We sell small household appliances and want a low standing electric fan for bedrooms and living rooms. Our customers sit or lie near it, carry it from room to room and leave it running overnight.

1. Volume and cost: 100,000 a year, at no more than US$16 each ex works.
2. Air: 300 mm blade class and three speeds.
3. Controls: speed and an off timer, set on the fan or by infrared remote. Buttons take 5 N at most. The handset we already buy (48 x 55 x 7 mm) needs a place on the fan.
4. Supply: 220 V, 50 Hz, from unearthed sockets for two 4 mm round pins at 19 mm centres. Input is 55 W at most.
5. Aim: the centre of the air stream comes down to 800 mm or lower and can be raised by at least 120 mm. It tilts at least 15° up and down by hand and stays there.
6. Sweep: at least 75° side to side, with a full cycle of 8 to 12 s at every speed. Starting or stopping it takes 20 N at most. Nothing breaks if the sweeping head is blocked.
7. Size: at most 380 mm across on the floor and 420 mm wide at the head, facing forward.
8. Carrying: 5.5 kg at most, lifted with one hand.
9. Stability: stands on a 10° slope at any setting.
10. Safety: IEC 60335-1 and 60335-2-80. A 12 mm test finger must not reach the blades.
11. Cleaning: the user can take off guard and blades without tools.
12. Duty: all night indoors, at up to 40 °C.

Our plant has press and welding shops, turning and milling, wire and tube working, die casting, injection moulding, plating, painting and assembly lines. Local suppliers offer motors, electronics, cable, rubber, glass, extrusions, springs and fasteners.

# The design

**What the brief loads**

Three cases size the structure. The first is tipping: at full height the head stands well above a base of limited width. The second is carrying, with the whole 4.8 kg (taken as 48 N) hanging from one hand. The third is a blocked head, when the sweep drive keeps pushing. The cable must also follow the height, tilt and sweep without being wrung.

**Keeping a tall head on a small base**

The base is a domed ABS shell 336 mm across, on six rubber feet. Without ballast it could grow to the 380 mm limit. That adds at most 22 mm of lever to the remaining 3.7 kg: 3.7 x 9.81 x 0.022 = 0.8 N m. Three steel segments in the base weigh 1.14 kg and act 0.14 m inside the nearest edge of the feet, which gives 1.6 N m. The ballast wins and saves floor space. Its 4 mm segments are stamped flat and nest in the strip.

The dome also carries the buttons, lamps and a 55 mm wide recess for the handset. An infrared window sits in the recess's rear wall.

**A pole that slides but cannot turn**

A 14 x 1 mm steel tube slides 140 mm in a 34 x 1 mm steel column. No push on a free-standing fan can load the pole beyond the tipping moment, 48 N x 0.16 m = 7.7 N m. With a section modulus of 124 mm³, the plain inner tube sees 62 MPa, and about 100 MPa across its 4 mm peg holes, against a yield of 235 MPa.

The column's width comes from what it holds. The motor cable is heat-set into a coil 19.8 mm outside, which opens as the pole rises. A PVC sleeve of 23 mm bore and 25.5 mm outside keeps it away from the lift spring, which is 30.5 mm outside and runs in the column's 32 mm bore. Plain slack cable would need no heat-setting, but it could jam under the pole as it comes down.

The spring, at about 0.085 N/mm, is compressed 358 mm at the bottom and 218 mm at the top. It gives 30 to 19 N against the 25 N of pole and head, so the hand moves only the difference. A threaded collar of glass-filled nylon wedges a split acetal bush onto the tube at any height. An acetal plug on the tube's foot has a long stem that runs on a rib in the sleeve. At full height 20 mm of it is still inside, so the pole cannot twist the cable.

**Tilt held by friction**

A ratchet would hold only at steps. Instead, two fork halves squeeze the neck between disc springs of 400 N. Two faces at a mean radius of 11.75 mm and a friction of 0.2 give 2 x 400 x 0.2 x 0.01175 = 1.9 N m. The head's weight needs an estimated 1.5 N m at most. The ends of the fork's slot stop the neck at 20° each way. Fork and neck are PA6-GF30, moulded with their friction faces square to the pull.

**Sweep from the fan's own motor**

A separate synchronous motor would keep the cycle constant at all speeds, but it adds a motor, its wiring and its switching. The cost limit decides for a worm on the rear of the fan motor's shaft.

Worm and wheel give 40:1 and the spur pair 46:12, so one cycle takes 153 motor turns. The plain motor would run between 785 rpm on low and 1,190 rpm on high, over its tolerance. That spread is 1.52, while 8 to 12 s allows only 1.5, so no fixed ratio could satisfy both ends, and this one would give 7.7 s on the fastest motors. We therefore order the motor for 785 rpm at least on low and 1,150 rpm at most on high, which may cost some air. A cycle then takes 153.3 x 60 / 785 = 11.7 s to 153.3 x 60 / 1,150 = 8.0 s.

A 12.5 mm crank, a 47 mm link and an 18 mm arm on the neck swing the head 90° and reverse it without end stops. Two sprung balls couple the worm wheel to its spindle. They ride out of their notches if the head is blocked, and pulling the knob 4 mm disengages them. Wheel and crank gear are acetal. The spindle with its pinion is nylon, so unlike plastics mesh.

**Guard and blades**

A moulded guard with ribs 2.5 mm wide would block 43% of the air's path at 100 mm radius, where 108 bars stand 5.8 mm apart. Steel wires of 1.4 mm block 24%. At the rim, 88 wires would just stop a rigid 12 mm finger. Wires spread when pushed, so each guard has 108, with gaps of 9.4 mm at most. They are welded to a centre plate, a middle ring and a rim, then powder coated.

A 3.5 mm wire handle is welded to the rear guard. Its grip is 18 mm ahead of the pole's line, so the fan hangs nearly upright. Stress in the handle is estimated at 170 MPa when lifting.

The impeller is clear SAN with five blades. Each spans about 63° of its 72° share, so none overlap and the mould opens straight. A cross pin drives the hub, and a cap with a left-hand thread holds it. The front guard hangs on a top hook and closes with two acetal clips, one low on each side. A single clip at the bottom would leave half the rim free on each side, where a sideways pull could spring it off; now no more than a third is free between catches. Each hand opens one clip, so neither snaps shut while the other is freed. A moulded nut with just under one turn of thread holds the rear guard, and a plain two-part mould makes it.

**Processes at 100,000 a year**

Injection moulding suits the shells, gears and joints. It asks for even walls, draft and cored bosses. The base's shell and bottom cover and the rear motor cover, which enclose mains wiring, are flame-retardant ABS, and the front motor cover, which carries the guard beside the warm motor, is PBT-GF30 V0. Plates, link and ballast are stamped. Tubes are sawn and drilled, and guard wire is bent or rolled.

**What is bought**

We buy the four-pole capacitor motor with three speed taps and a 130 °C thermal fuse, the run capacitor, switches, lamps, cord with plug, fasteners, steel balls and feet. The power board is to have an isolated 5 V supply and a triac for each speed, and the control board is to read buttons and remote. The model shows only bare boards with switches and lamps; the circuits and the infrared receiver have still to be designed. With no earth available, the fan must be double insulated. The motor is ordered so; boards and wiring have yet to be shown to comply.

**Order of assembly**

1. Fit window, panel, buttons, boards and cord to the base shell.
2. Put shoe and sleeve in the column, screw it into its foot, add the spring and mount it on the base.
3. Thread the cable through the inner tube, lower the pole in and screw the column cap fast.
4. Build the sweep drive on the motor, then join motor, neck and link.
5. Close the fork on tube and neck, connect the cable and fit the rear cover and knob.
6. Plug in the cable below, then add ballast, bottom cover and feet.
7. Fit rear guard, impeller and front guard, and test.

**Check against the brief**

Four changes have still to be worked out: a torsion spring at the tilt joint, a spring washer at the swivel, a sweep linkage that survives wrenching, and stops for the buttons. The model that follows has none of them, and all hold up its release, as do the pull test on the front guard and the tests on the motor's cable.

1. Cost: not costed; it must be, against the US$16, before release. The shared motor, the flat-stamped ballast and the simple guard nut serve it.
2. Air: met for the 300 mm impeller. The three speeds are to be tested with the bought motor.
3. Controls: the handset fits its recess. Buttons use 2.5 N switches; force and remote are to be tested. The off timer isn't shown, and its program has to be written.
4. Supply: plug met. Input, with a motor rated at 40 W, is to be tested.
5. Aim: met for height, 722 mm and 140 mm of rise, and for the tilt's range, 20° each way. Missed for tilting by hand, which can tip the fan, and for staying there, as the head may drift aside with the sweep off. The tilt's friction is to be tested.
6. Sweep: angle met, 90° less a few degrees of play. Cycle time met at the speeds ordered, 8.0 to 11.7 s; the motors are to be tested for them. Knob force, estimated at 12 to 16 N, and blocking are to be tested.
7. Size: met, 336 mm at the floor and 376 mm at the head.
8. Carrying: mass met at 4.8 kg. Lifting strength is to be tested.
9. Stability: to be tested. The estimate is tipping at 13.7° in the worst pose.
10. Safety: gaps of 9.4 mm, with blades about 12 mm clear of the nearest wires. Finger test and standards are to be tested.
11. Cleaning: no tools needed; clips, cap and nut all work by hand. Freeing both clips at once is to be tested. IEC 60335-1, though, wants guards that come off only with a tool. Unless part 2-80 exempts ours, the clips need a locking screw, and the buyer must be asked which need yields.
12. Duty: to be tested. The motor covers are vented.

I accept some weak spots, save those with a change or a test beside them. A hard sideways pull may still spring the front guard off its hook and clips, which is to be tested by pulling. Wrenching the head by hand beyond about 3 N m can break the linkage. That is only 16 N at the guard's rim, so the linkage must be made stronger or able to slip. With the sweep off and the head fully tilted, it may drift aside. A spring washer must stiffen the swivel; its force, the wear on the keeper screw's point and the load on the sweep clutch have to be worked out together. Tilting up by the guard's top needs a second hand on the pole. Without it the fan can tip, so a torsion spring must carry the head's weight and allow softer disc springs; both have to be worked out. The cable bends tightly in its coil and at the tilt joint. It carries mains, so we order it with the finer strands of IEC 60228 class 6, 0.16 mm thick at most, where class 5 allows 0.21 mm. It must still pass the flexing test of IEC 60335-1 and a life test under sweep, or the bends and the column must widen. The buttons have no stop but their switches, so a foot can damage them; stops under their flanges must take that load. The column stays on the base, which makes a long carton.

design.py (build123d, millimetres) builds the pieces and their assembly, and ends with product, the parts list, where each made piece names the folder of its shop programs. Its other words: bodies: what moves as one, the first standing still; joins: how the copies of a body hold; joints: a tree, each at 0 in the pose drawn; after: joints that move first; holds_by: the pair that keeps a setting, or hand, or load; stops: copies that meet at the end of a range; loops: pins that close a linkage; couples: gears, screws, belts and cables; followers: pushed along until they touch; springs: their two ends; cables: drawn only; order: each copy with the way it comes from, and how far; show: about six seconds of the product at work; comes_out: pulls right out; in_place: wound, tied or threaded where it sits; limbs: a latch, tab or flap that bends as part of its piece; yearly: how many are made in a year; spec: the ratings, loads, sizes and flows of such a product; turn: leaves its place by turning. Part 1 of 3:

FILE: design.py
"""Pedestal fan, 30 cm, with sweep, tilt, telescopic pole and electronic control."""
from math import acos, atan2, ceil, cos, degrees, hypot, pi, radians, sin, sqrt, tan

from build123d import *


ADD, CUT, COMMON = Mode.ADD, Mode.SUBTRACT, Mode.INTERSECT
DRAFT, WALL, BASE_WALL, PLAY = 0.5, 2.4, 2.6, 0.3
PILOT = {2.2: 1.7, 2.9: 2.3, 3.5: 2.8, 4.2: 3.3}  # holes for tapping screws
THREAD_DEPTH, THREAD_PLAY = 0.4, 0.15  # coarse threads: depth as a share of the pitch, and play on each face
GATE_SINK = 0.8  # room for a gate's scar where a piece runs past another
CENTRE = [(0, 0)]


def polar(r, angle):
    return r * cos(radians(angle)), r * sin(radians(angle))


def around(r, count, start=0):
    return [polar(r, start + 360 * k / count) for k in range(count)]


# Base: heights above the floor, angles from the front
BASE_R, BASE_UNDER, DOME_R, DOME_TOP = 168, 4, 320, 62
FLANGE_R, FLANGE_SEAT, FOOT_TOP, RING_D = 62, 45, 59, 48
TRAY_W, TRAY_BACK, TRAY_FRONT = 55, -88, -148
TRAY_FLOOR, TRAY_SLOPE = 33, 10
PANEL_IN, PANEL_OUT, PANEL_ANGLE, PANEL_SEAT = 65, 96, 56, 1
BUTTON_R, BUTTON_ANGLES, BUTTON_SIZE = 78, (-31, 0, 31), (20, 9)
BUTTON_FLANGE, BUTTON_PLAY, BUTTON_TRAVEL = 45, 0.5, 0.25
LAMP_R, LAMP_ANGLES = 69, (-42, -30, -18, 0, 18, 30, 42)
LAMPS = [polar(LAMP_R, a - 90) for a in LAMP_ANGLES]
WINDOW_W, WINDOW_SILL, WINDOW_T = 49, 40, 2.4
RECEIVER, RECEIVER_H = (-12.8, -80), 4
RIB_ANGLES = (-150, -120, -90, -60, 60, 90, 120, 150)
COVER_SCREWS, FEET, FOOT_SCREWS = around(138, 6), around(153, 6, 30), around(48, 4, 45)
WEIGHT_IN, WEIGHT_OUT, WEIGHT_T = 110, 160, 4
WEIGHT_ARC, WEIGHT_ANGLES = 114, (30, 150, 270)
WEIGHT_Z, WEIGHT_HOLES = BASE_UNDER + WALL, [polar(hypot(*COVER_SCREWS[0]), a) for a in (-30, 30)]
BOARD_T, CONTROL_TOP, POWER_TOP, SWITCH_H = 1.6, 36, 23, 5
CONTROL_BOARD, CONTROL_SCREWS = (-63, -84, 63, -44), [(-57, -60), (-21, -79), (21, -79), (57, -60)]
POWER_BOARD, POWER_SCREWS = (-55, 42, 55, 104), [(-50, 72), (50, 72)]
CONTROL_SOCKET, POWER_SOCKET, MAINS_SOCKET = (30, -49), (36, 47), (0, 97)
MOTOR_SOCKET, MOTOR_PITCH, WIRE_PITCH, WIRE_HOLE = (-23, 98), 7.92, 7, 1.6
MAINS_PADS = [(MAINS_SOCKET[0] + k * WIRE_PITCH, MAINS_SOCKET[1]) for k in (-0.5, 0.5)]
MOTOR_PADS = [(MOTOR_SOCKET[0] + k * MOTOR_PITCH, MOTOR_SOCKET[1]) for k in (-1.5, -0.5, 0.5, 1.5)]
CORD_END, HARNESS_END, PLUG_AT, PLUG_T = [0, 110, 25], [MOTOR_SOCKET[0], 62, 16], (-35, 190), 13.7
CORD_D, HARNESS_D, CORD_SQUEEZE = 6.3, 5.8, 1.2  # H05VV-F 2 x 0.75, and 4 x 0.5 like H03VV-F but with class 6 strands
CLAMP_T, CLAMP_SCREWS = 3, (-8, 8)
CORD_CLAMP, HARNESS_CLAMP = Vector(0, 122, 18), Vector(-50, 0, 28)
CLAMPS = [(CORD_CLAMP, CORD_D), (HARNESS_CLAMP, HARNESS_D)]

# Pole; the heights of cap, bush and collar count from the column's top
COLUMN_D, COLUMN_WALL, COLUMN_BOTTOM, COLUMN_TOP = 34, 1, 28, 487
COLUMN_SCREW_Z, COLUMN_SCREW_R = 35, 19.2
TUBE_D, TUBE_WALL, STROKE = 14, 1, 140
COLLAR_D, COLLAR_TOP, COLLAR_NECK = 24, 20, 4
COLLAR_END, COLLAR_THREAD, COLLAR_PITCH = -11, 22, 2.5
CAP_TOP, CAP_THREAD_END, CAP_FLOOR = 2, -12, -16
CAP_MAJOR, CAP_MINOR = COLLAR_THREAD + 2 * THREAD_PLAY, COLLAR_THREAD - 2 * (THREAD_DEPTH * COLLAR_PITCH - THREAD_PLAY)
CAP_GROOVE, CAP_TURNS, CAP_SCREW_Z, CAP_END = 0.6, 6, -38, -43
BUSH_H, BUSH_D, BUSH_TAPER = 9, 18.2, 8
PLUG_H, PLUG_D, PLUG_FLOOR = 20, 21, 3
PLUG_SCREW_Z, PLUG_SEAT = 12, 13.8
PLUG_Z = COLUMN_TOP + CAP_END - STROKE - PLUG_H
STEM_D, STEM_L, SPIGOT_H = 19.4, STROKE + 20, 8
SLEEVE_D, SLEEVE_WALL, KEY_W, KEY_R = 25.5, 1.25, 4, 10
LIFT_D, LIFT_WIRE, LIFT_SEAT = 30.5, 1.8, 42
SLEEVE_BORE, COLUMN_BORE, PASSAGE_D = SLEEVE_D - 2 * SLEEVE_WALL, COLUMN_D - 2 * COLUMN_WALL, 16
PLUG_FLANGE = COLUMN_BORE / 2 - 0.2
CURL_R, CURL_PITCH, CURL_TURNS, CURL_Z = 7, 6, 9, 60  # a coiled cord, heat-set on a mandrel
CURL_TOP = CURL_Z + CURL_TURNS * CURL_PITCH
CURL_LEAD, CURL_TAIL = Vector(2, 5.8, 5), 28  # each end unwinds through this point, and is on the axis so far from the coil

# Fork and neck; the fork's heights count from the pivot
AXIS_Z, PIVOT_DROP, TILT_UP, TILT_DOWN = 722, 98, 20, 20
PIVOT_Z = AXIS_Z - PIVOT_DROP
FORK_R, FORK_HALF, FORK_LEAN, FORK_BOTTOM = 19, 20, 10, -29
NOSE_D, NOSE_END, FORK_GAP = 19, -48, 0.2
TUBE_END, PEG_Z, HEAD_CHEEK, NUT_CHEEK = -24, -38, 12.5, 10.5
WASHER_D, WASHER_T, DISC_SPRING_H = 18, 1.6, 0.75
FORK_SCREWS, FORK_SCREW_SEAT, FORK_EXIT = [(-11.5, TUBE_END), (11.5, TUBE_END)], 5, -11
KNUCKLE_R, KNUCKLE_HALF, KNUCKLE_RIM = 13, 8, 3
TILT_LOOP = [(-10, 33, -6), (-18, 25, 7)]  # the harness loops through these points, and stays slack at full tilt and sweep
TUBE_BOTTOM, TUBE_TOP = PLUG_Z + PLUG_FLOOR, PIVOT_Z + TUBE_END

# Head: from the point where the swivel axis meets the shaft; y points to the rear
DRUM_R, DRUM_TOP, DRUM_BOTTOM, DRUM_HOLE = 30, -54, -78, (-9, 17.5)
MOTOR_R, MOTOR_FRONT, MOTOR_REAR = 35, -22, 26
MOTOR_BOSS, SHAFT_D = -39, 8
SWIVEL_BOSS_D, TIE_Z = 16, MOTOR_BOSS + 0.5
TIE_SPOT = polar((SWIVEL_BOSS_D + HARNESS_D) / 2, 150)
MOTOR_SCREWS, CASE_SCREWS = around(27, 4, 45), [(22, -13), (-4, 22)]
STUD_D, STUD_TOP, STUD_END, GROOVE_D = 8, -27, -71, 5.2
GROOVE_W, KEEPER_Z, KEEPER_SEAT, THRUST_T = 3, -64, 10.8, 1.6
KEEPER_L, DOG_D, DOG_L = 8, 2, 1.5
STUD_R, KNURL_R = STUD_D / 2 - 0.05, STUD_D / 2 + 0.04
STUD_PROFILE = [(0, STUD_END), (STUD_R - 0.5, STUD_END), (STUD_R, STUD_END + 0.5), (STUD_R, MOTOR_BOSS), (KNURL_R, MOTOR_BOSS + 0.2), (KNURL_R, STUD_TOP - 0.5), (STUD_R - 0.5, STUD_TOP), (0, STUD_TOP)]
MODULE, BACKLASH, WORM_R, WHEEL_TEETH = 0.8, 0.2, 3.2, 40
PINION_TEETH, CRANK_TEETH, SHIFT, WHEEL_W = 12, 46, 0.3, 4
WHEEL_TWIST = degrees(WHEEL_W / WORM_R / WHEEL_TEETH)  # its teeth lean at the worm's lead angle, 7.1 degrees right-handed
WHEEL = (-WORM_R - MODULE * WHEEL_TEETH / 2, 46)
CRANK = (WHEEL[0] + MODULE * (PINION_TEETH + CRANK_TEETH) / 2, WHEEL[1])
CASE_LEFT, CASE_RIGHT, CASE_REAR = -39.4, 16, 66.4
CASE_FLOOR, CASE_TOP, FLANGE_T = -6, 8, 2.2
CASE_UNDER, LID_T, LID_SCREWS = CASE_FLOOR - WALL, 2, [(12, 35), (-35.2, 62.2)]
LUG_RIGHT, LUG_BOTTOM = 28, CASE_SCREWS[0][1] - 5.5
SPINDLE_D, SPINDLE_TOP, PINION_TOP, PINION_W = 10, 22, -20, 8.5
KNOB_SEAT, KNOB_TOP, KNOB_LIFT, KNOB_HOLE = 18, 50, 4, 16
BALL_D, BALL_R, BALL_Z = 3, 4.5, -1
CLUTCH_D, CLUTCH_WIRE, NOTCH_D = 2.9, 0.4, 5
CLUTCH_L = 2 * (BALL_R - sqrt((BALL_D / 2) ** 2 - (CLUTCH_D / 2 - CLUTCH_WIRE) ** 2))  # the balls sink into its ends
POST_D, POST_END, POST_PLAY, LINK_PLAY = 10, -36, 0.2, 0.12
WHEEL_TOP, WHEEL_GATE, CRANK_TOP = CASE_TOP - 2 * PLAY, (7.25, 0), PINION_TOP - PLAY  # the hubs' gated faces
POST_ROOT, CONE_D, CONE_ANGLE = CRANK_TOP + GATE_SINK, 13, 23  # the hollow cone that carries the post
THROW, ROCKER, LINK_L, LINK_T = 12.5, 18, 47, 1.5
LINK_Z, LINK_PIN, LINK_EYE, LINK_W = -43, 5.6, 10.5, 6
SPAN = hypot(ROCKER - CRANK[0], CRANK[1])
CRANK_ANGLE = degrees(atan2(-CRANK[1], ROCKER - CRANK[0]) + acos((THROW**2 + SPAN**2 - LINK_L**2) / (2 * THROW * SPAN)))
CRANK_PIN = Vector(CRANK) + Vector(polar(THROW, CRANK_ANGLE))
LINK_ANGLE = degrees(atan2(CRANK_PIN.Y, CRANK_PIN.X - ROCKER))

# Covers, impeller and guard: z runs forward along the shaft from the swivel axis, y is up
COVER_R, COVER_DROP, COVER_FACE = 47, 6, 36
COVER_END, COVER_WALL, TAIL = -84, 2.2, -77
NUT_THREAD, NUT_PITCH, NUT_H, NUT_RIDGE, NUT_WRAP = 30, 3, 12, 4.5, 330
BOSS_ROOT, BOSS_END = 38.5, 50
GUARD_PEGS, GUARD_VENTS, VENT_D = around(35, 2, 45), around(29, 4, -11.5) + around(29, 4, 11.5), 9
FAN_R, BLADES, BLADE_PITCH, BLADE_Z = 150, 5, 240, 77
HUB_R, HUB_REAR, HUB_FRONT = 35, 50, 101
PIN_Z, SHAFT_END, CAP_H = 80.5, 111, 17
INSERT_D, INSERT_H, CAP_FLANGE = 10, 12, 30
GUARD_R, BAND_T, BAND_W, BAND_Z = 188, 1.2, 10, 78
RIM_T, RIM_W, RING_W, RING_T = 2, 4, 3, 1
SPOKES, SPOKE_D, SPOKE_START, SPOKE_SLOPE = 108, 1.4, 38, 4
SPOKE_BEND, PLATE_D, PLATE_T, SET_DOWN = 28, 88, 1.5, 0.04  # the wires sink in at each weld
RIM_PLAY = 0.6
RIM_R, RIM_Z = GUARD_R - BAND_T - RIM_PLAY, BAND_Z - 0.5
FRONT_Z, FRONT_KINK, FRONT_RING_R = 126, 56, 141
REAR_Z, REAR_KINK, REAR_RING_R = COVER_FACE + PLATE_T + SPOKE_D / 2, 114, 155
FRONT_R, REAR_R, RISE = GUARD_R - BAND_T - SPOKE_D / 2, RIM_R - RIM_T - SPOKE_D / 2, tan(radians(SPOKE_SLOPE))
FRONT_SPOKE = [(SPOKE_START, 0, FRONT_Z), (FRONT_KINK, 0, FRONT_Z), (FRONT_R, 0, FRONT_Z - (FRONT_R - FRONT_KINK) * RISE), (FRONT_R, 0, RIM_Z + RIM_W + 0.4)]
REAR_SPOKE = [(SPOKE_START, 0, REAR_Z), (REAR_KINK, 0, REAR_Z), (REAR_R, 0, REAR_Z + (REAR_R - REAR_KINK) * RISE), (REAR_R, 0, RIM_Z + RIM_W)]
FRONT_RING_Z = FRONT_Z - (FRONT_RING_R + RING_W / 2 - FRONT_KINK) * RISE - SPOKE_D / 2 - RING_T + SET_DOWN
REAR_RING_Z = REAR_Z + (REAR_RING_R - RING_W / 2 - REAR_KINK) * RISE - SPOKE_D / 2 - RING_T + SET_DOWN
FRONT_PLATE_Z = FRONT_Z - SPOKE_D / 2 - PLATE_T
HANDLE_WIRE, HANDLE_BENDS, HANDLE_SPOKES = 3.5, [20, 20, 6, 20, 20], (15, 39)
HANDLE_ANGLE, EAR_R, EAR_W = 360 * HANDLE_SPOKES[0] / SPOKES, 56, 12
HANDLE_Z, EAR_Z = REAR_Z - (SPOKE_D + HANDLE_WIRE) / 2 + SET_DOWN, COVER_FACE - HANDLE_WIRE / 2
HANDLE_LEG = [*((*polar(r, HANDLE_ANGLE), z) for r, z in ((PLATE_D / 2, EAR_Z), (EAR_R + 2, EAR_Z), (80, HANDLE_Z), (104, HANDLE_Z))), (40, 100, HANDLE_Z), (18, 123, HANDLE_Z - 18)]
HANDLE = HANDLE_LEG + [(-x, y, z) for x, y, z in HANDLE_LEG[::-1]]
DISC_R, DISC_FRONT, DISC_SCREWS = 51, 135, around(30, 3, 90)
HOOK_W, HOOK_T, HOOK_BEND, HOOK_TAB = 16, 1, 0.5, 9
HOOK_FINGER, HOOK_SLOT, HOOK_HOLE = 8, 5, 2.5
CLIP_W, CLIP_T, CLIP_FRONT = 42, 1.5, BAND_Z + 22
TONGUE_W, TONGUE_ROOT, BARB_H = 14, BAND_Z + 17, 3.5
TAB_ROOT, TAB_END, TAB_DROP = BAND_Z - 8, BAND_Z - 18, 4
CLIP_LINE = [(GUARD_R, CLIP_FRONT), (GUARD_R, TAB_ROOT), (GUARD_R + TAB_DROP, TAB_END)]
CLIP_ANGLES = (-60, 60)  # from the guard's lowest point; whole steps of the spokes, so the rivets fall between them
RIVET_D, RIVET_HOLE, RIVET_ANGLES = 2, 2.3, (265, 275)
RIVETS = [Rot(0, 0, a) * Pos(GUARD_R - BAND_T, 0, BAND_Z + BAND_W / 2) * Rot(0, -90, 0) for a in RIVET_ANGLES]


def turn(profile, mode=ADD):
    """Revolves a profile of (r, z) about Z."""
    with BuildSketch(Plane.XZ) as section:
        Polygon(*profile, align=None)
    revolve(section.sketch, Axis.Z, mode=mode)


def boss(spots, d, tip, root, draft=DRAFT, mode=ADD, on=Plane.XY):
    """Round bosses, d across at the tip and wider by the draft toward the root."""
    wide = d / 2 + abs(root - tip) * tan(radians(draft))
    section = Face(Wire.make_polygon([(0, 0, tip), (d / 2, 0, tip), (wide, 0, root), (0, 0, root)]))
    add([on.location * Pos(*spot) * Solid.revolve(section, 360, Axis.Z) for spot in spots], mode=mode)


def hole(spots, d, floor, mouth, draft=0, on=Plane.XY):
    boss(spots, d, floor, mouth, draft, CUT, on)


def pilot(spots, screw_d, floor, mouth, on=Plane.XY):
    """Cored holes for tapping screws."""
    hole(spots, PILOT[screw_d] - 0.1, floor, mouth, DRAFT, on)


def ribs(angles, inner, outer, t, root, tip, mode=ADD, draft=DRAFT):
    """Drafted radial ribs, t thick at the root."""
    with BuildSketch(Plane.XY.offset(root)) as plan:
        with Locations([Rot(0, 0, a) * Pos((inner + outer) / 2, 0) for a in angles]):
            Rectangle(outer - inner, t)
    extrude(plan.sketch, tip - root, taper=draft, mode=mode)


def thread_turn(land_r, base_r, land, pitch, angle=360):
    """A trapezoid of 60 degrees, wound right-handed about Z from +X."""
    base = land + 2 * abs(base_r - land_r) * tan(radians(30))
    with BuildPart() as coil:
        with BuildLine() as path:
            Helix(pitch, pitch * angle / 360, land_r)
        with BuildSketch(Plane.XZ):
            Polygon((land_r, -land / 2), (base_r, -base / 2), (base_r, base / 2), (land_r, land / 2), align=None)
        sweep(path=path.wire(), is_frenet=True)
    return coil.part


def threaded_stub(d, pitch, bottom, top, groove_z):
    """A coarse male thread with a groove at groove_z on +X, and flats where the mould's slides meet."""
    core, first = d / 2 - THREAD_DEPTH * pitch, groove_z - pitch * ceil((groove_z - bottom) / pitch + 0.5)
    groove, lead_in = thread_turn(core, d / 2 + 0.1, pitch / 3, pitch), pitch / 2
    with BuildPart() as stub:
        turn([(0, bottom), (core - 0.2, bottom), (d / 2, bottom + lead_in), (d / 2, top - lead_in), (core - 0.2, top), (0, top)])
        for k in range(ceil((top - bottom) / pitch) + 2):
            add(groove.moved(Pos(0, 0, first + k * pitch)), mode=CUT)
        with Locations((0, 0, bottom)):
            Box(2 * d, 2 * core - 0.1, 2 * d, mode=COMMON)
    return stub.part


def tube(d, wall, length):
    with BuildPart() as piece:
        with BuildSketch():
            Circle(d / 2)
            Circle(d / 2 - wall, mode=CUT)
        extrude(amount=length)
    return piece.part


# ---- Base


def dome_z(r, offset=0):
    return DOME_TOP - DOME_R + sqrt((DOME_R + offset) ** 2 - r**2)


def dome(offset):
    """All that lies under the dome, raised by offset."""
    with BuildPart() as solid:
        with BuildSketch(Plane.XZ):
            with BuildLine():
                arc = ThreePointArc(*[(r, dome_z(r, offset)) for r in (30, 100, 160)])
                Polyline(arc @ 1, (160, 0), (30, 0), arc @ 0)
            make_face()
        revolve(axis=Axis.Z)
    return solid.part


def base_body(inset):
    """The shell's outside, or the room inset from it."""
    r, well, floor = BASE_R - inset, FLANGE_R + 0.4 + inset, FLANGE_SEAT - inset
    with BuildPart() as body:
        with BuildSketch(Plane.XZ) as section:
            with BuildLine():
                arc = ThreePointArc(*[(x, dome_z(x, -inset)) for x in (well + 0.4, 110, 152 - inset)])
                step = [] if inset else [(153, 22)]
                Polyline(arc @ 1, *step, (r - 0.5, 15 - 0.7 * inset), (r, BASE_UNDER), (0, BASE_UNDER), (0, floor), (well, floor), arc @ 0)
            make_face()
            fillet(section.vertices().sort_by(Axis.X)[-2], 5 - inset)
        revolve(axis=Axis.Z)
    return body.part


def tray(grow):
    with BuildPart() as solid:
        with BuildSketch(Plane.XY.offset(55)):
            with Locations((0, (TRAY_BACK + TRAY_FRONT) / 2)):
                RectangleRounded(TRAY_W + 2 * grow, TRAY_BACK - TRAY_FRONT + 2 * grow, 3 + grow)
        extrude(amount=-40, taper=1)
        split(bisect_by=Plane((0, TRAY_BACK, TRAY_FLOOR - grow), z_dir=(0, *polar(1, 90 + TRAY_SLOPE))))
    return solid.part


def window_notch():
    """The infrared window's place in the recess's rear wall."""
    with BuildPart() as notch:
        with BuildSketch(Plane.XY.offset(WINDOW_SILL)):
            with Locations((0, TRAY_BACK + WINDOW_T)):
                Rectangle(WINDOW_W + 0.1, 4, align=(Align.CENTER, Align.MAX))
        extrude(amount=12, taper=-1)
    return notch.part


def panel_outline(grow):
    with BuildSketch() as plan:
        Circle(PANEL_OUT + grow)
        Circle(PANEL_IN - grow, mode=CUT)
        Polygon((0, grow), polar(200, -90 - PANEL_ANGLE), (0, -200), polar(200, PANEL_ANGLE - 90), align=None, mode=COMMON)
        fillet(plan.vertices().filter_by(lambda v: v.Y < -1), 9)
    return plan.sketch


def button_outlines(grow):
    with BuildSketch() as plan:
        with Locations([Rot(0, 0, a) * Pos(0, -BUTTON_R) for a in BUTTON_ANGLES]):
            SlotOverall(*(size + 2 * grow for size in BUTTON_SIZE))
    return plan.sketch


def clamp_screws(clamp):
    return [(clamp.X + x, clamp.Y) for x in CLAMP_SCREWS]

def base_room():
    """The shell's inside with its ribs, bosses and button guides."""
    with BuildPart() as webs:
        ribs([a - 90 for a in RIB_ANGLES], FLANGE_R + 2, 149, 2, 56, 10)
        add(dome(-BASE_WALL - 6), mode=CUT)
    with BuildPart() as room:
        add(base_body(BASE_WALL))
        add([webs.part, tray(BASE_WALL)], mode=CUT)
        boss(COVER_SCREWS, 8, WEIGHT_Z + WEIGHT_T, 35, mode=CUT)
        boss(CONTROL_SCREWS, 6, CONTROL_TOP, 56, mode=CUT)
        boss(POWER_SCREWS, 6, POWER_TOP, 56, mode=CUT)
        for clamp, cable in CLAMPS:
            boss(clamp_screws(clamp), 6, clamp.Z, FLANGE_SEAT, mode=CUT)
            with BuildSketch(Plane.XY.offset(FLANGE_SEAT)):  # saddle for the cable
                with Locations((clamp.X, clamp.Y)):
                    Rectangle(13, 2.4)
            extrude(amount=clamp.Z + cable - CORD_SQUEEZE - FLANGE_SEAT, taper=DRAFT, mode=CUT)
        extrude(button_outlines(1.8).moved(Pos(0, 0, BUTTON_FLANGE + BUTTON_PLAY)), 12, taper=-DRAFT, mode=CUT)
    return room.part

def make_base_shell():
    with BuildPart() as seat:
        extrude(panel_outline(0.2), DOME_TOP)
        add(dome(-PANEL_SEAT), mode=CUT)
    with BuildPart() as shell:
        add(base_body(0))
        add([base_room(), tray(0), seat.part, window_notch()], mode=CUT)
        extrude(button_outlines(0.3).moved(Pos(0, 0, BUTTON_FLANGE)), 12, taper=DRAFT, mode=CUT)
        hole(LAMPS, 3.3, 48, DOME_TOP)
        hole(CENTRE, 47, 40, FLANGE_SEAT)
        hole(FOOT_SCREWS, 3.8, 40, FLANGE_SEAT)
        pilot(COVER_SCREWS, 3.5, 27, WEIGHT_Z + WEIGHT_T)
        for spots, mouth in (CONTROL_SCREWS, CONTROL_TOP), (POWER_SCREWS, POWER_TOP), (clamp_screws(CORD_CLAMP), CORD_CLAMP.Z):
            for spot in spots:
                floor = dome_z(hypot(*spot), -3.5)  # cored to the wall, and at the pilot's size halfway along the screw
                hole([spot], PILOT[2.9] - 2 * (floor - mouth - 4) * tan(radians(DRAFT)), floor, mouth, DRAFT)
        pilot(clamp_screws(HARNESS_CLAMP), 2.9, FLANGE_SEAT - BASE_WALL, HARNESS_CLAMP.Z)
        with BuildSketch(Plane.XZ.offset(-BASE_R - 1)):  # the cord's way out
            with Locations((0, BASE_UNDER)):
                Trapezoid(CORD_D + 2, WALL + CORD_D + 0.8, 86, align=(Align.CENTER, Align.MIN))
        extrude(amount=8, mode=CUT)
    return shell.part


def make_panel():
    with BuildPart() as panel:
        extrude(panel_outline(0), DOME_TOP)
        add(dome(0.2), mode=COMMON)
        add(dome(-PANEL_SEAT), mode=CUT)
        with BuildSketch():  # its straight edge overhangs the recess
            add(button_outlines(0.3))
            with Locations((0, TRAY_BACK - 4)):
                Rectangle(TRAY_W + 10, 10, align=(Align.CENTER, Align.MAX))
        extrude(amount=DOME_TOP, mode=CUT)
        hole(LAMPS, 3.3, 0, DOME_TOP)
    return panel.part


def make_window():
    back, under = TRAY_BACK + WINDOW_T, CONTROL_TOP + RECEIVER_H + 0.5
    with BuildPart() as window:
        with Locations((0, back, WINDOW_SILL)):
            Box(WINDOW_W, WINDOW_T, 12, align=(Align.CENTER, Align.MAX, Align.MIN))
        add(dome(-PANEL_SEAT), mode=COMMON)
        with BuildSketch(Plane.YZ.offset(RECEIVER[0])):  # a prism turns the beam down on the receiver
            Polygon((back, under), (RECEIVER[1] + 1.2, under + 0.1), (RECEIVER[1] + 1.2, under + 0.6), (RECEIVER[1] - 1.2, under + 3), (back, under + 3.1), align=None)
        extrude(amount=1.3, both=True)
    return window.part


def button_body(inset):
    with BuildPart() as body:
        with BuildSketch(Plane.XY.offset(BUTTON_FLANGE - 1.5)):
            SlotOverall(*(size - 2 * inset for size in BUTTON_SIZE))
        extrude(amount=14, taper=1)
        split(bisect_by=Plane((0, 0, dome_z(BUTTON_R, 1.5 - inset)), z_dir=(0, -BUTTON_R, sqrt(DOME_R**2 - BUTTON_R**2))), keep=Keep.BOTTOM)
    return body.part


def make_button():
    with BuildPart() as button:
        add(button_body(0))
        fillet(button.faces().sort_by(Axis.Z)[-1].edges(), 0.8)
        with BuildSketch(Plane.XY.offset(BUTTON_FLANGE)):  # flange
            SlotOverall(BUTTON_SIZE[0] + 3, BUTTON_SIZE[1] + 3)
        extrude(amount=-1.5)
        add(button_body(1.5), mode=CUT)
        boss(CENTRE, 2.5, CONTROL_TOP + SWITCH_H, dome_z(BUTTON_R, 0.7))
    return button.part


def make_board(corners, screws):
    x0, y0, x1, y1 = corners
    with BuildPart() as board:
        with BuildSketch():
            Polygon((x0, y0), (x1, y0), (x1, y1), (x0, y1), align=None)
        extrude(amount=BOARD_T)
        hole(screws, 3.2, 0, BOARD_T)
    return board.part


def make_control_board():
    return make_board(CONTROL_BOARD, CONTROL_SCREWS)


def make_power_board():
    with BuildPart() as board:
        add(make_board(POWER_BOARD, POWER_SCREWS))
        hole(MAINS_PADS, WIRE_HOLE, 0, BOARD_T)
    return board.part


def make_cord_clamp():
    with BuildPart() as clamp:
        with BuildSketch():
            RectangleRounded(24, 8, 2)
        extrude(amount=CLAMP_T, taper=1)
        hole([(x, 0) for x in CLAMP_SCREWS], 3.2, 0, CLAMP_T)
    return clamp.part


def weight_outline():
    """One of three segments; both edges have one radius, so the blanks nest in the strip."""
    with BuildSketch() as plan:
        Circle(WEIGHT_OUT)
        with Locations((WEIGHT_IN - WEIGHT_OUT, 0)):
            Circle(WEIGHT_OUT, mode=CUT)
        Polygon((0, 0), polar(400, -WEIGHT_ARC / 2), polar(400, WEIGHT_ARC / 2), align=None, mode=COMMON)
        fillet(plan.vertices().filter_by(lambda v: abs(v.Y) > 1), 4)
    return plan.sketch


def make_weight():
    with BuildPart() as weight:
        extrude(weight_outline(), WEIGHT_T)
        hole(WEIGHT_HOLES, 4.5, 0, WEIGHT_T)
    return weight.part


def make_bottom_cover():
    ring = WEIGHT_IN - 1  # locates the weights
    with BuildPart() as cover:
        boss(CENTRE, 2 * (BASE_R - BASE_WALL - 1.1), WALL, 0, 1)
        for r in 30, ring:
            turn([(r, WALL), (r - 0.1, WALL + 4), (r - 1.5, WALL + 4), (r - 1.6, WALL)])
        ribs(range(0, 360, 30), 29.2, ring - 0.8, 1.5, WALL, WALL + 3.5)
        hole(COVER_SCREWS, 3.8, 0, WALL)
    return cover.part


def make_column_foot():
    r, socket, under = FLANGE_R, COLUMN_D / 2 + 0.1, COLUMN_BOTTOM - WALL
    with BuildPart() as foot:
        turn([(PASSAGE_D / 2, under), (socket + 2.3, under), (socket + 2.6, FOOT_TOP - 3), (r - 2.6, FOOT_TOP - 4.6), (r - 2.4, FLANGE_SEAT), (r, FLANGE_SEAT), (r - 0.3, FOOT_TOP - 2),
              (RING_D / 2 + 0.05, FOOT_TOP), (RING_D / 2 + 0.05, FOOT_TOP - 1), (socket + 0.3, FOOT_TOP - 1), (socket, COLUMN_BOTTOM), (PASSAGE_D / 2, COLUMN_BOTTOM)])
        fillet(foot.edges().filter_by(GeomType.CIRCLE).filter_by_position(Axis.Z, FOOT_TOP - 2.1, FOOT_TOP - 1.9), 1.5)
        ribs(range(0, 360, 45), socket + 1.5, r - 1.5, 1.8, FOOT_TOP - 2.8, FLANGE_SEAT)
        boss(FOOT_SCREWS, 7.5, FLANGE_SEAT, FOOT_TOP - 2.5)
        pilot(FOOT_SCREWS, 3.5, FOOT_TOP - 3, FLANGE_SEAT)
        hole([(0, COLUMN_SCREW_Z)], 3.8, -25, 25, on=Plane.YZ)
        for side in 1, -1:
            hole([(0, COLUMN_SCREW_Z)], 7.2, side * COLUMN_SCREW_R, side * 25, on=Plane.YZ)
    return foot.part


def make_column_ring():
    with BuildPart() as ring:
        turn([(COLUMN_D / 2 + 0.1, 0), (RING_D / 2, 0), (RING_D / 2, 1.4), (COLUMN_D / 2 + 2, 2.6), (COLUMN_D / 2 + 0.1, 2.6)])
    return ring.part


# ---- Pole


def make_column():
    with BuildPart() as column:
        add(tube(COLUMN_D, COLUMN_WALL, COLUMN_TOP - COLUMN_BOTTOM))
        hole([(0, COLUMN_SCREW_Z - COLUMN_BOTTOM)], 3.8, -COLUMN_D, COLUMN_D, on=Plane.YZ)
        hole([(0, COLUMN_TOP + CAP_SCREW_Z - COLUMN_BOTTOM)], 3.2, 0, -COLUMN_D, on=Plane.XZ)
    return column.part


def make_column_shoe():
    """Takes the column's screws, seats the lift spring and keys the sleeve."""
    fit, spigot, bore, top = COLUMN_BORE / 2 - 0.1, SLEEVE_BORE / 2 - 0.05, PASSAGE_D / 2, LIFT_SEAT + SPIGOT_H
    with BuildPart() as shoe:
        turn([(fit, COLUMN_BOTTOM), (fit - 0.15, LIFT_SEAT), (spigot, LIFT_SEAT), (spigot - 0.1, top), (bore + 0.6, top), (bore + 0.5, LIFT_SEAT - WALL),
              (fit - WALL - 0.15, LIFT_SEAT - WALL), (fit - WALL, COLUMN_BOTTOM)])
        ribs((0, 180), bore + 0.5, fit - 1, 7.2, LIFT_SEAT - WALL, COLUMN_SCREW_Z - 3.6)
        ribs([0], KEY_R - 0.1, fit, KEY_W + 0.1, LIFT_SEAT, top, CUT, -DRAFT)  # takes the sleeve's rib
        for side in 1, -1:
            pilot([(0, COLUMN_SCREW_Z)], 3.5, side * (bore + 1.4), side * COLUMN_D / 2, Plane.YZ)
    return shoe.part


def sleeve_section():
    with BuildSketch() as section:
        Circle(SLEEVE_D / 2)
        Circle(SLEEVE_BORE / 2, mode=CUT)
        with Locations((KEY_R, 0)):
            Rectangle(SLEEVE_BORE / 2 - KEY_R + 0.5, KEY_W, align=(Align.MIN, Align.CENTER))
    return section.sketch


def make_spring_sleeve():
    """Stands between the lift spring and the harness's curl; its rib keeps the pole from turning."""
    with BuildPart() as sleeve:
        extrude(sleeve_section(), PLUG_Z - LIFT_SEAT)
    return sleeve.part


def make_lift_spring():
    return tube(LIFT_D, LIFT_WIRE, PLUG_Z - LIFT_SEAT)


def make_inner_tube():
    with BuildPart() as inner:
        add(tube(TUBE_D, TUBE_WALL, TUBE_TOP - TUBE_BOTTOM))
        hole([(0, PIVOT_Z + PEG_Z - TUBE_BOTTOM)], 4, -TUBE_D, TUBE_D, on=Plane.YZ)
        hole([(0, PLUG_SCREW_Z - PLUG_FLOOR)], 3.2, 0, TUBE_D, on=Plane.YZ)
    return inner.part


def make_stop_plug():
    """Its stem stays in the sleeve over the whole stroke, and its head runs on the sleeve's rib."""
    flange, stem, head, head_top = PLUG_FLANGE, STEM_D / 2, SLEEVE_BORE / 2 - 0.2, STEM_L - 16
    with BuildPart() as plug:
        turn([(0, -STEM_L), (head - 1, -STEM_L), (head, 2 - STEM_L), (head, -head_top - 2), (stem, -head_top), (stem, 0), (flange, 0.06), (flange, PLUG_FLOOR - 0.2),
              (PLUG_D / 2, PLUG_FLOOR), (PLUG_D / 2, PLUG_H), (0, PLUG_H)])
        ribs([0], KEY_R - 0.15, flange, KEY_W + PLAY, -STEM_L, -head_top, CUT, 0)  # keyway
        with BuildSketch():  # a drafted flat keeps the gate's scar off the column
            flat = flange - GATE_SINK
            Polygon((0, flat), (6, flat - 0.1), (0, COLUMN_D), (-6, flat - 0.1), align=None)
        extrude(amount=PLUG_FLOOR, mode=CUT)
        boss([(0, PLUG_SCREW_Z)], 6.5, PLUG_SEAT, PLUG_D / 2 - 2, 1, on=Plane.YZ)
        hole(CENTRE, TUBE_D + 0.15, PLUG_FLOOR, PLUG_H, DRAFT)
        hole(CENTRE, TUBE_D - 2 * TUBE_WALL - 1, 0, PLUG_FLOOR)
        hole(CENTRE, STEM_D - 6, 0, -STEM_L, DRAFT)
        hole([(0, PLUG_SCREW_Z)], 3, 0, PLUG_D, on=Plane.YZ)  # M3; the screw's tip pegs the tube
    return plug.part


def make_column_cap():
    fit, guide = COLUMN_BORE / 2 - 0.15, (TUBE_D + PLAY) / 2
    groove = thread_turn(CAP_MAJOR / 2, CAP_MINOR / 2 - 0.1, CAP_GROOVE, COLLAR_PITCH)
    with BuildPart() as cap:
        turn([(CAP_MINOR / 2 + 0.16, CAP_TOP), (COLUMN_D / 2 - 0.6, CAP_TOP), (COLUMN_D / 2, CAP_TOP - 0.6), (COLUMN_D / 2, 0), (fit, 0), (fit, -1.5), (13.6, -1.7),
              (13.6, CAP_FLOOR - WALL), (9.6, CAP_FLOOR - WALL - 0.2), (9.6, CAP_END + 2.6), (fit, CAP_END + 2.2), (fit, CAP_END), (guide + 0.3, CAP_END),
              (guide, CAP_FLOOR), (CAP_MINOR / 2, CAP_FLOOR)])
        boss([(0, CAP_SCREW_Z)], 7, -fit - 1, -8.5, 1, on=Plane.XZ)
        turn([(fit, CAP_END), (fit + 3, CAP_END), (fit + 3, CAP_FLOOR), (fit, CAP_FLOOR)], CUT)
        hole([(0, CAP_SCREW_Z)], PILOT[2.9], 0, -COLUMN_D, on=Plane.XZ)
        for k in range(CAP_TURNS):
            add(groove.moved(Pos(0, 0, CAP_THREAD_END + k * COLLAR_PITCH)), mode=CUT)
    return cap.part


def bush_r(z):
    return BUSH_D / 2 - (z - CAP_FLOOR) * tan(radians(BUSH_TAPER))


def make_split_bush():
    top = CAP_FLOOR + BUSH_H
    with BuildPart() as bush:
        turn([(TUBE_D / 2 + 0.04, CAP_FLOOR), (bush_r(CAP_FLOOR), CAP_FLOOR), (bush_r(top), top), (TUBE_D / 2 - 0.04, top)])
        ribs([0], 5, 11, 2.2, CAP_FLOOR, top, CUT)
    return bush.part


def make_height_collar():
    r, core, cone_end = COLLAR_D / 2, COLLAR_THREAD / 2 - THREAD_DEPTH * COLLAR_PITCH, CAP_FLOOR + BUSH_H + 2
    with BuildPart() as collar:
        turn([(0, CAP_TOP), (core - 0.2, CAP_TOP), (core - 0.2, COLLAR_NECK), (r, COLLAR_NECK), (r - 0.3, COLLAR_TOP - 6), (r - 3, COLLAR_TOP), (0, COLLAR_TOP)])
        add(threaded_stub(COLLAR_THREAD, COLLAR_PITCH, COLLAR_END, CAP_TOP, CAP_THREAD_END + COLLAR_PITCH / 2 + 0.1))
        turn([(0, COLLAR_END), (bush_r(COLLAR_END), COLLAR_END), (bush_r(cone_end), cone_end), (TUBE_D / 2 + 0.2, COLLAR_TOP), (0, COLLAR_TOP)], CUT)
        hole(around(r + 0.5, 18), 2.6, COLLAR_NECK + 2, COLLAR_TOP, 1)  # flutes
    return collar.part


# ---- Fork and neck


def fork_body(inset):
    """One half's outside, or the room inset from it; z runs along the pivot, y is up."""
    with BuildPart() as body:
        with BuildSketch() as side:
            with BuildLine():
                r, bottom = FORK_R - inset, FORK_BOTTOM + inset
                Polyline((-r, 0), (-r, bottom), (r, bottom), (r, 0))
                RadiusArc((-r, 0), (r, 0), r)
            make_face()
            fillet(side.vertices().group_by(Axis.Y)[0], 9 - inset)
        extrude(amount=FORK_HALF + 5, taper=2)
        split(bisect_by=Plane((0, 0, FORK_HALF - inset), z_dir=(0, *polar(1, 90 + FORK_LEAN))), keep=Keep.BOTTOM)
        fillet(body.faces().sort_by(Axis.Z)[-1].edges(), 6 - inset)
    return body.part


def fork_half(with_heads):
    down = Plane.XZ  # its z runs down the tube
    cheek = HEAD_CHEEK if with_heads else NUT_CHEEK
    with BuildPart() as room:
        add(fork_body(WALL))
        boss(CENTRE, 2 * KNUCKLE_R + 0.2, KNUCKLE_HALF + 0.3, FORK_HALF + 5, 1, CUT)
        boss(FORK_SCREWS, 6.2, 0, FORK_HALF, mode=CUT)
        if with_heads:
            boss(FORK_SCREWS, 9, FORK_SCREW_SEAT - WALL, FORK_HALF, mode=CUT)
        with BuildSketch():  # a cradle for the tube's end; its lip keeps the harness off the steel
            with Locations((0, TUBE_END)):
                Rectangle(2 * FORK_SCREWS[1][0], 3)
        extrude(amount=FORK_HALF + 5, taper=-DRAFT, mode=CUT)
    with BuildPart() as half:
        add(fork_body(0))
        add(room.part, mode=CUT)
        boss(CENTRE, NOSE_D - 1, -NOSE_END, -FORK_BOTTOM - 1, 2, on=down)
        hole(CENTRE, TUBE_D, -TUBE_END - 0.3, -NOSE_END, on=down)
        hole(CENTRE, TUBE_D - 4, -TUBE_END - 3, -TUBE_END, on=down)
        boss([(0, PEG_Z)], 3.9, TUBE_D / 2 - 1.4, TUBE_D / 2 + 1, 0)
        rear = -1 if with_heads else 1
        front_stop, rear_stop = Rot(0, 0, rear * TILT_DOWN), Rot(0, 0, -rear * TILT_UP)
        with BuildSketch():  # the slot's ends stop the neck
            Polygon(*[(stop * Pos(x * rear * (KNUCKLE_R + 0.15), y)).position for stop, x, y in ((front_stop, -1, 0), (front_stop, -1, 30), (rear_stop, 1, 30), (rear_stop, 1, 0))][::-rear], align=None)
        extrude(amount=KNUCKLE_HALF + 0.3, taper=DRAFT, mode=CUT)
        add(tube(2 * KNUCKLE_R, KNUCKLE_RIM - 0.5, 1).moved(Pos(0, 0, KNUCKLE_HALF)))  # friction ring
        with BuildSketch(Plane.YZ.offset(rear * 14)):  # the harness leaves here, gripped between the halves
            with Locations((FORK_EXIT, 0)):
                SlotOverall(HARNESS_D + 2.5, HARNESS_D - 0.3)
        extrude(amount=rear * 8, mode=CUT)
        hole(CENTRE, 6.2, 0, cheek)
        hole(CENTRE, WASHER_D + 0.6, cheek, FORK_HALF + 5, 1)
        if with_heads:
            hole(FORK_SCREWS, 3.1, 0, FORK_SCREW_SEAT)
            hole(FORK_SCREWS, 5.9, FORK_SCREW_SEAT, FORK_HALF, DRAFT)
        else:
            pilot(FORK_SCREWS, 2.9, 12, 0)
        split(bisect_by=Plane.XY.offset(FORK_GAP))
    return half.part


def make_left_fork():
    return fork_half(True)


def make_right_fork():
    return fork_half(False)


def stem_outline(inset):
    """The neck's stem, seen along the pivot."""
    r, top = KNUCKLE_R - inset, DRUM_BOTTOM - inset / 2
    with BuildSketch() as side:
        with Locations((0, -PIVOT_DROP)):
            Circle(r)
        Polygon((-r, -PIVOT_DROP), (r, -PIVOT_DROP), (r + 0.2, top), (-r - 0.2, top), align=None)
    return side.sketch


def make_neck():
    pivot, floor, top = [(0, -PIVOT_DROP)], DRUM_BOTTOM + 2.8, MOTOR_BOSS - THRUST_T
    with BuildPart() as neck:
        turn([(0, DRUM_BOTTOM), (DRUM_R - 4, DRUM_BOTTOM), (DRUM_R, DRUM_TOP - 1.5), (DRUM_R, DRUM_TOP), (DRUM_R - WALL, DRUM_TOP), (DRUM_R - 6, floor), (0, floor)])
        fillet(neck.edges().group_by(Axis.Z)[0].filter_by(GeomType.CIRCLE), 3)
        boss(CENTRE, STUD_D + 5, top, floor, 0.7)
        ribs((0, 90, 225, 315), 6, DRUM_R - 4.5, 2, floor, DRUM_TOP - 3)
        ribs([180], 5, KEEPER_SEAT + 0.1, 6, floor, KEEPER_Z + 3.5)
        boss([(ROCKER, 0)], 7.5, LINK_Z, floor)
        boss([(ROCKER, 0)], LINK_PIN, LINK_Z + LINK_T + 0.2, LINK_Z, 0)
        pilot([(ROCKER, 0)], 2.9, LINK_Z - 8, top)
        hole([(ROCKER, 0)], 3.6, LINK_Z - 10, DRUM_BOTTOM, DRAFT)
        extrude(Plane.YZ * stem_outline(0), KNUCKLE_HALF, both=True)
        for side in 1, -1:  # cored from both sides
            with BuildSketch(Plane.YZ.offset(side * KNUCKLE_HALF)):
                add(stem_outline(KNUCKLE_RIM))
                with Locations(pivot):
                    Circle(KNUCKLE_R, mode=CUT)
                    Circle(KNUCKLE_R - KNUCKLE_RIM)
                    Circle(5.4, mode=CUT)
            extrude(amount=-side * (KNUCKLE_HALF - 1.5), taper=1, mode=CUT)
        hole(pivot, 6.2, -KNUCKLE_HALF, KNUCKLE_HALF, on=Plane.YZ)
        hole(CENTRE, STUD_D, STUD_END - 1.5, top)
        hole(CENTRE, STUD_D - 1, floor - 0.8, STUD_END, 0.6)
        hole([(0, KEEPER_Z)], 3, 0, -KEEPER_SEAT - 1, on=Plane.YZ)  # M3
        hole([(0, KEEPER_Z)], 6.5, -20, -DRUM_R, 1, Plane.YZ)
        hole([DRUM_HOLE], HARNESS_D + 1.2, DRUM_BOTTOM, floor)
    return neck.part

def make_swivel_stud():
    with BuildPart() as stud:
        turn(STUD_PROFILE)
        add(tube(GROOVE_D + 4, 2, GROOVE_W).moved(Pos(0, 0, KEEPER_Z - GROOVE_W / 2)), mode=CUT)
    return stud.part

# ---- Sweep drive, packed with grease


def gear_outline(teeth, shift=0, start=0, relief=0):
    """Involute teeth of 20 degrees; the first stands at the angle start, and relief is the angle taken off each flank."""
    pitch, pressure = MODULE * teeth / 2, radians(20)
    radii = pitch - MODULE * (1.25 - shift), pitch, pitch + MODULE * (1 + shift)
    rolls = [acos(min(pitch * cos(pressure) / r, 1)) for r in radii]
    halves = [degrees((pi / 2 + 2 * shift * tan(pressure) - BACKLASH / 2 / MODULE) / teeth + tan(pressure) - pressure - tan(a) + a) - relief for a in rolls]
    flanks = [[polar(r, start + 360 * k / teeth + side * half) for r, half in zip(radii, halves)][::-side] for k in range(teeth) for side in (-1, 1)]
    with BuildSketch() as plan:
        with BuildLine():
            for flank, following in zip(flanks, flanks[1:] + flanks[:1]):
                ThreePointArc(*flank)
                Line(flank[-1], following[0])
        make_face()
    return plan.sketch


def case_outline():
    with BuildSketch() as plan:
        Polygon((CASE_LEFT, MOTOR_REAR), (CASE_RIGHT, MOTOR_REAR), (CASE_RIGHT, CASE_REAR), (CASE_LEFT, CASE_REAR), align=None)
        fillet(plan.vertices().group_by(Axis.Y)[-1], 5)
    return plan.sketch


def flange_back(z):
    """The rear face of the case's flange, drafted both ways from the case's underside."""
    return MOTOR_REAR + FLANGE_T - (CASE_UNDER + abs(z - CASE_UNDER)) * tan(radians(DRAFT))


def make_gear_case():
    face, lug, strut = MOTOR_REAR + FLANGE_T, flange_back(CASE_UNDER), CASE_RIGHT - WALL
    with BuildPart() as bracket:  # a lug for the lower screw, and a strut from it to the crank's post
        with BuildSketch(Plane.XY.offset(CASE_UNDER)):
            Polygon((strut, MOTOR_REAR - 1), (LUG_RIGHT, MOTOR_REAR - 1), (LUG_RIGHT, lug), (CASE_RIGHT, lug),
                    (CRANK[0] + WALL, CRANK[1]), CRANK, (strut, lug), align=None)
        extrude(amount=LUG_BOTTOM - CASE_UNDER, taper=DRAFT)
        split(bisect_by=Plane.XZ.offset(-MOTOR_REAR), keep=Keep.BOTTOM)
    with BuildPart() as case:
        with BuildSketch(Plane.XZ.offset(-MOTOR_REAR)) as flange:  # bolts to the motor
            Polygon((CASE_LEFT, CASE_UNDER), (LUG_RIGHT, CASE_UNDER), (27, 7), (0, 29), (-9, 29), (CASE_LEFT + 0.3, CASE_TOP), align=None)
            fillet(flange.vertices().filter_by(lambda v: v.Y > 0 and v.X > -30), 4)
        extrude(amount=-FLANGE_T - 1)
        split(bisect_by=Plane((0, face, 0), z_dir=(0, *polar(1, DRAFT))), keep=Keep.BOTTOM)
        extrude(case_outline().moved(Pos(0, 0, CASE_UNDER)), CASE_TOP - CASE_UNDER, taper=DRAFT)
        with BuildSketch(Plane.XY.offset(CASE_TOP)):
            offset(case_outline(), -2.2)
        extrude(amount=CASE_FLOOR - CASE_TOP, taper=DRAFT, mode=CUT)
        boss(LID_SCREWS, 6.2, CASE_TOP, CASE_FLOOR)
        pilot(LID_SCREWS, 2.9, CASE_FLOOR, CASE_TOP)
        boss([WHEEL], SPINDLE_D + 5, PINION_TOP + 2 + KNOB_LIFT, CASE_UNDER)
        hole([WHEEL], SPINDLE_D + PLAY, PINION_TOP, CASE_FLOOR)
        add(bracket.part)
        boss([CRANK], CONE_D, POST_ROOT, CASE_UNDER, CONE_ANGLE)
        hole([CRANK], CONE_D - 2 * WALL, POST_ROOT + WALL, CASE_FLOOR, CONE_ANGLE)
        boss([CRANK], POST_D - POST_PLAY, POST_END, POST_ROOT)
        pilot([CRANK], 3.5, POST_ROOT, POST_END)
        boss([(0, CASE_UNDER)], 7, TAIL, -CASE_REAR + 1.5, 0, on=Plane.XZ)
        pilot([(0, CASE_UNDER)], 3.5, -CASE_REAR, TAIL, Plane.XZ)
        hole(CENTRE, 11.8, -MOTOR_REAR, -face - 1, on=Plane.XZ)
        hole(CASE_SCREWS, 4.4, -MOTOR_REAR, -face - 1, on=Plane.XZ)
    return case.part


def make_gear_lid():
    with BuildPart() as lid:
        with BuildSketch(Plane.XY.offset(CASE_TOP)):
            add(case_outline())
            Rectangle(100, 2 * (MOTOR_REAR + FLANGE_T + 0.3), mode=CUT)
        extrude(amount=LID_T)
        boss([WHEEL], SPINDLE_D + 5, KNOB_SEAT, CASE_TOP + LID_T, 1)
        hole([WHEEL], SPINDLE_D + PLAY, KNOB_SEAT, CASE_TOP, DRAFT)
        hole(LID_SCREWS, 3.2, CASE_TOP, KNOB_SEAT)
    return lid.part


def make_worm_wheel():
    bore, pocket, top, ramp = (SPINDLE_D + PLAY) / 2, BALL_R + BALL_D / 2 + 0.2, WHEEL_TOP, tan(radians(35))
    seat = BALL_Z + (BALL_D / 2 * hypot(1, ramp) + BALL_R - pocket) / ramp  # where the ramp that the balls press on begins
    free = 2 * BALL_Z + KNOB_LIFT - seat
    with BuildPart() as wheel:
        # each flank follows the helix for half the width and is relieved over the other half, so the mould opens straight
        loft([gear_outline(WHEEL_TEETH, start=k * WHEEL_TWIST / 4, relief=abs(k) * WHEEL_TWIST / 4).moved(Pos(0, 0, k * WHEEL_W / 2)) for k in (-1, 0, 1)], ruled=True)
        for side in 1, -1:
            turn([(8, side * 1.2), (12.8, side * 1.2), (13, side * WHEEL_W / 2), (8, side * WHEEL_W / 2)], CUT)
        turn([(0, CASE_FLOOR), (8.2, CASE_FLOOR), (8.4, 0), (8.2, top), (0, top)])
        # the cone at the bore's mouth presses the greased balls in as the wheel goes on
        turn([(0, CASE_FLOOR), (pocket + 0.8, CASE_FLOOR), (bore, CASE_FLOOR + 2.8), (bore, free - (pocket - bore) / ramp), (pocket, free), (pocket + 0.1, top), (0, top)], CUT)
        notches = around(pocket - NOTCH_D / 2, 4)
        hole(notches, NOTCH_D, seat, CASE_FLOOR, DRAFT)
        hole(notches, NOTCH_D - 2 * 2 * ramp, seat + 2, seat, 35)
        hole([WHEEL_GATE], 3.4, top - GATE_SINK, top, 15)  # the gate's pocket; this face meets the lid as the knob is pulled
    return wheel.part


def make_spindle():
    with BuildPart() as spindle:
        extrude(gear_outline(PINION_TEETH, SHIFT, 180 / PINION_TEETH).moved(Pos(0, 0, PINION_TOP)), -PINION_W)
        boss(CENTRE, SPINDLE_D + 2.5, PINION_TOP, PINION_TOP + 2, 0)
        boss(CENTRE, SPINDLE_D, PINION_TOP + 2, SPINDLE_TOP, 0)
        hole(CENTRE, PILOT[4.2] - 0.25, BALL_Z + 3.5, SPINDLE_TOP, DRAFT)
        hole(CENTRE, 3.3, BALL_Z - 3.5, PINION_TOP - PINION_W, 0.6)
        hole([(0, BALL_Z)], BALL_D + 0.15, -SPINDLE_D, SPINDLE_D, on=Plane.XZ)
    return spindle.part


def make_clutch_spring():
    return tube(CLUTCH_D, CLUTCH_WIRE, CLUTCH_L)


def make_knob():
    top, socket, floor = KNOB_TOP, SPINDLE_D / 2 + 0.15, SPINDLE_TOP + WALL
    with BuildPart() as knob:
        turn([(socket, KNOB_SEAT), (6.7, KNOB_SEAT), (7, top - 2), (8.6, top - 2), (9.2, top - 9), (11, top - 9), (10.3, top), (4.6, top), (4.3, floor),
              (2.2, floor), (2.2, SPINDLE_TOP), (socket - 0.04, SPINDLE_TOP)])
        fillet(knob.edges().group_by(Axis.Z)[-1].sort_by(SortBy.RADIUS)[-1], 1.5)
    return knob.part


def make_crank_gear():
    """Its hub reaches down beside the crank pin and carries it."""
    top, web, pin, shoulder = CRANK_TOP, CRANK_TOP - WALL, [(THROW, 0)], LINK_Z + LINK_T + 0.1
    with BuildPart() as gear:
        extrude(gear_outline(CRANK_TEETH, -SHIFT, -CRANK_ANGLE).moved(Pos(0, 0, top)), -4)
        hole(CENTRE, 29.8, web, top - 4, 3)
        boss(CENTRE, POST_D + 4, POST_END, web)
        ribs([0], POST_D / 2, THROW, 3.6, web, POST_END)
        hole(CENTRE, POST_D, POST_END, top, DRAFT)
        boss(pin, 8.8, shoulder, web)
        boss(pin, LINK_PIN, LINK_Z - 0.1, shoulder, 0)
        pilot(pin, 2.9, LINK_Z + 10, LINK_Z - 0.1)
        hole(pin, 4.2, LINK_Z + 10, top, DRAFT)
    return gear.part


def link_outline():
    with BuildSketch() as plan:
        with Locations((0, 0), (LINK_L, 0)):
            Circle(LINK_EYE / 2)
        Rectangle(LINK_L, LINK_W, align=(Align.MIN, Align.CENTER))
        fillet(plan.vertices().filter_by(lambda v: abs(v.Y) > 1), 3)
    return plan.sketch


def make_link():
    with BuildPart() as link:
        extrude(link_outline(), LINK_T)
        hole([(0, 0), (LINK_L, 0)], LINK_PIN + LINK_PLAY, 0, LINK_T)
    return link.part


# ---- Motor covers


def cover_outline(inset):
    """Round above, with a chin that holds the link."""
    top, chin, chin_r = Vector(0, -COVER_DROP), Vector(12, -33), 20
    lean = degrees(atan2((chin - top).Y, chin.X) + acos((COVER_R - chin_r) / (chin - top).length))
    a, b, c = top + Vector(polar(COVER_R - inset, lean)), chin + Vector(polar(chin_r - inset, lean)), chin - Vector(0, chin_r - inset)
    left = lambda p: (-p.X, p.Y)
    with BuildSketch() as plan:
        with BuildLine():
            ThreePointArc(a, (0, COVER_R - inset - COVER_DROP), left(a))
            Line(left(a), left(b))
            RadiusArc(left(b), left(c), inset - chin_r)
            Line(left(c), c)
            RadiusArc(c, b, inset - chin_r)
            Line(b, a)
        make_face()
    return plan.sketch


def cover_body(inset):
    """The rear cover's outside, or the room inset from it; z runs to the rear from its mouth."""
    with BuildPart() as body:
        extrude(cover_outline(inset), COVER_FACE - COVER_WALL - COVER_END - inset, taper=1)
        fillet(body.edges().group_by(Axis.Z)[-1], 16 - inset)
    return body.part
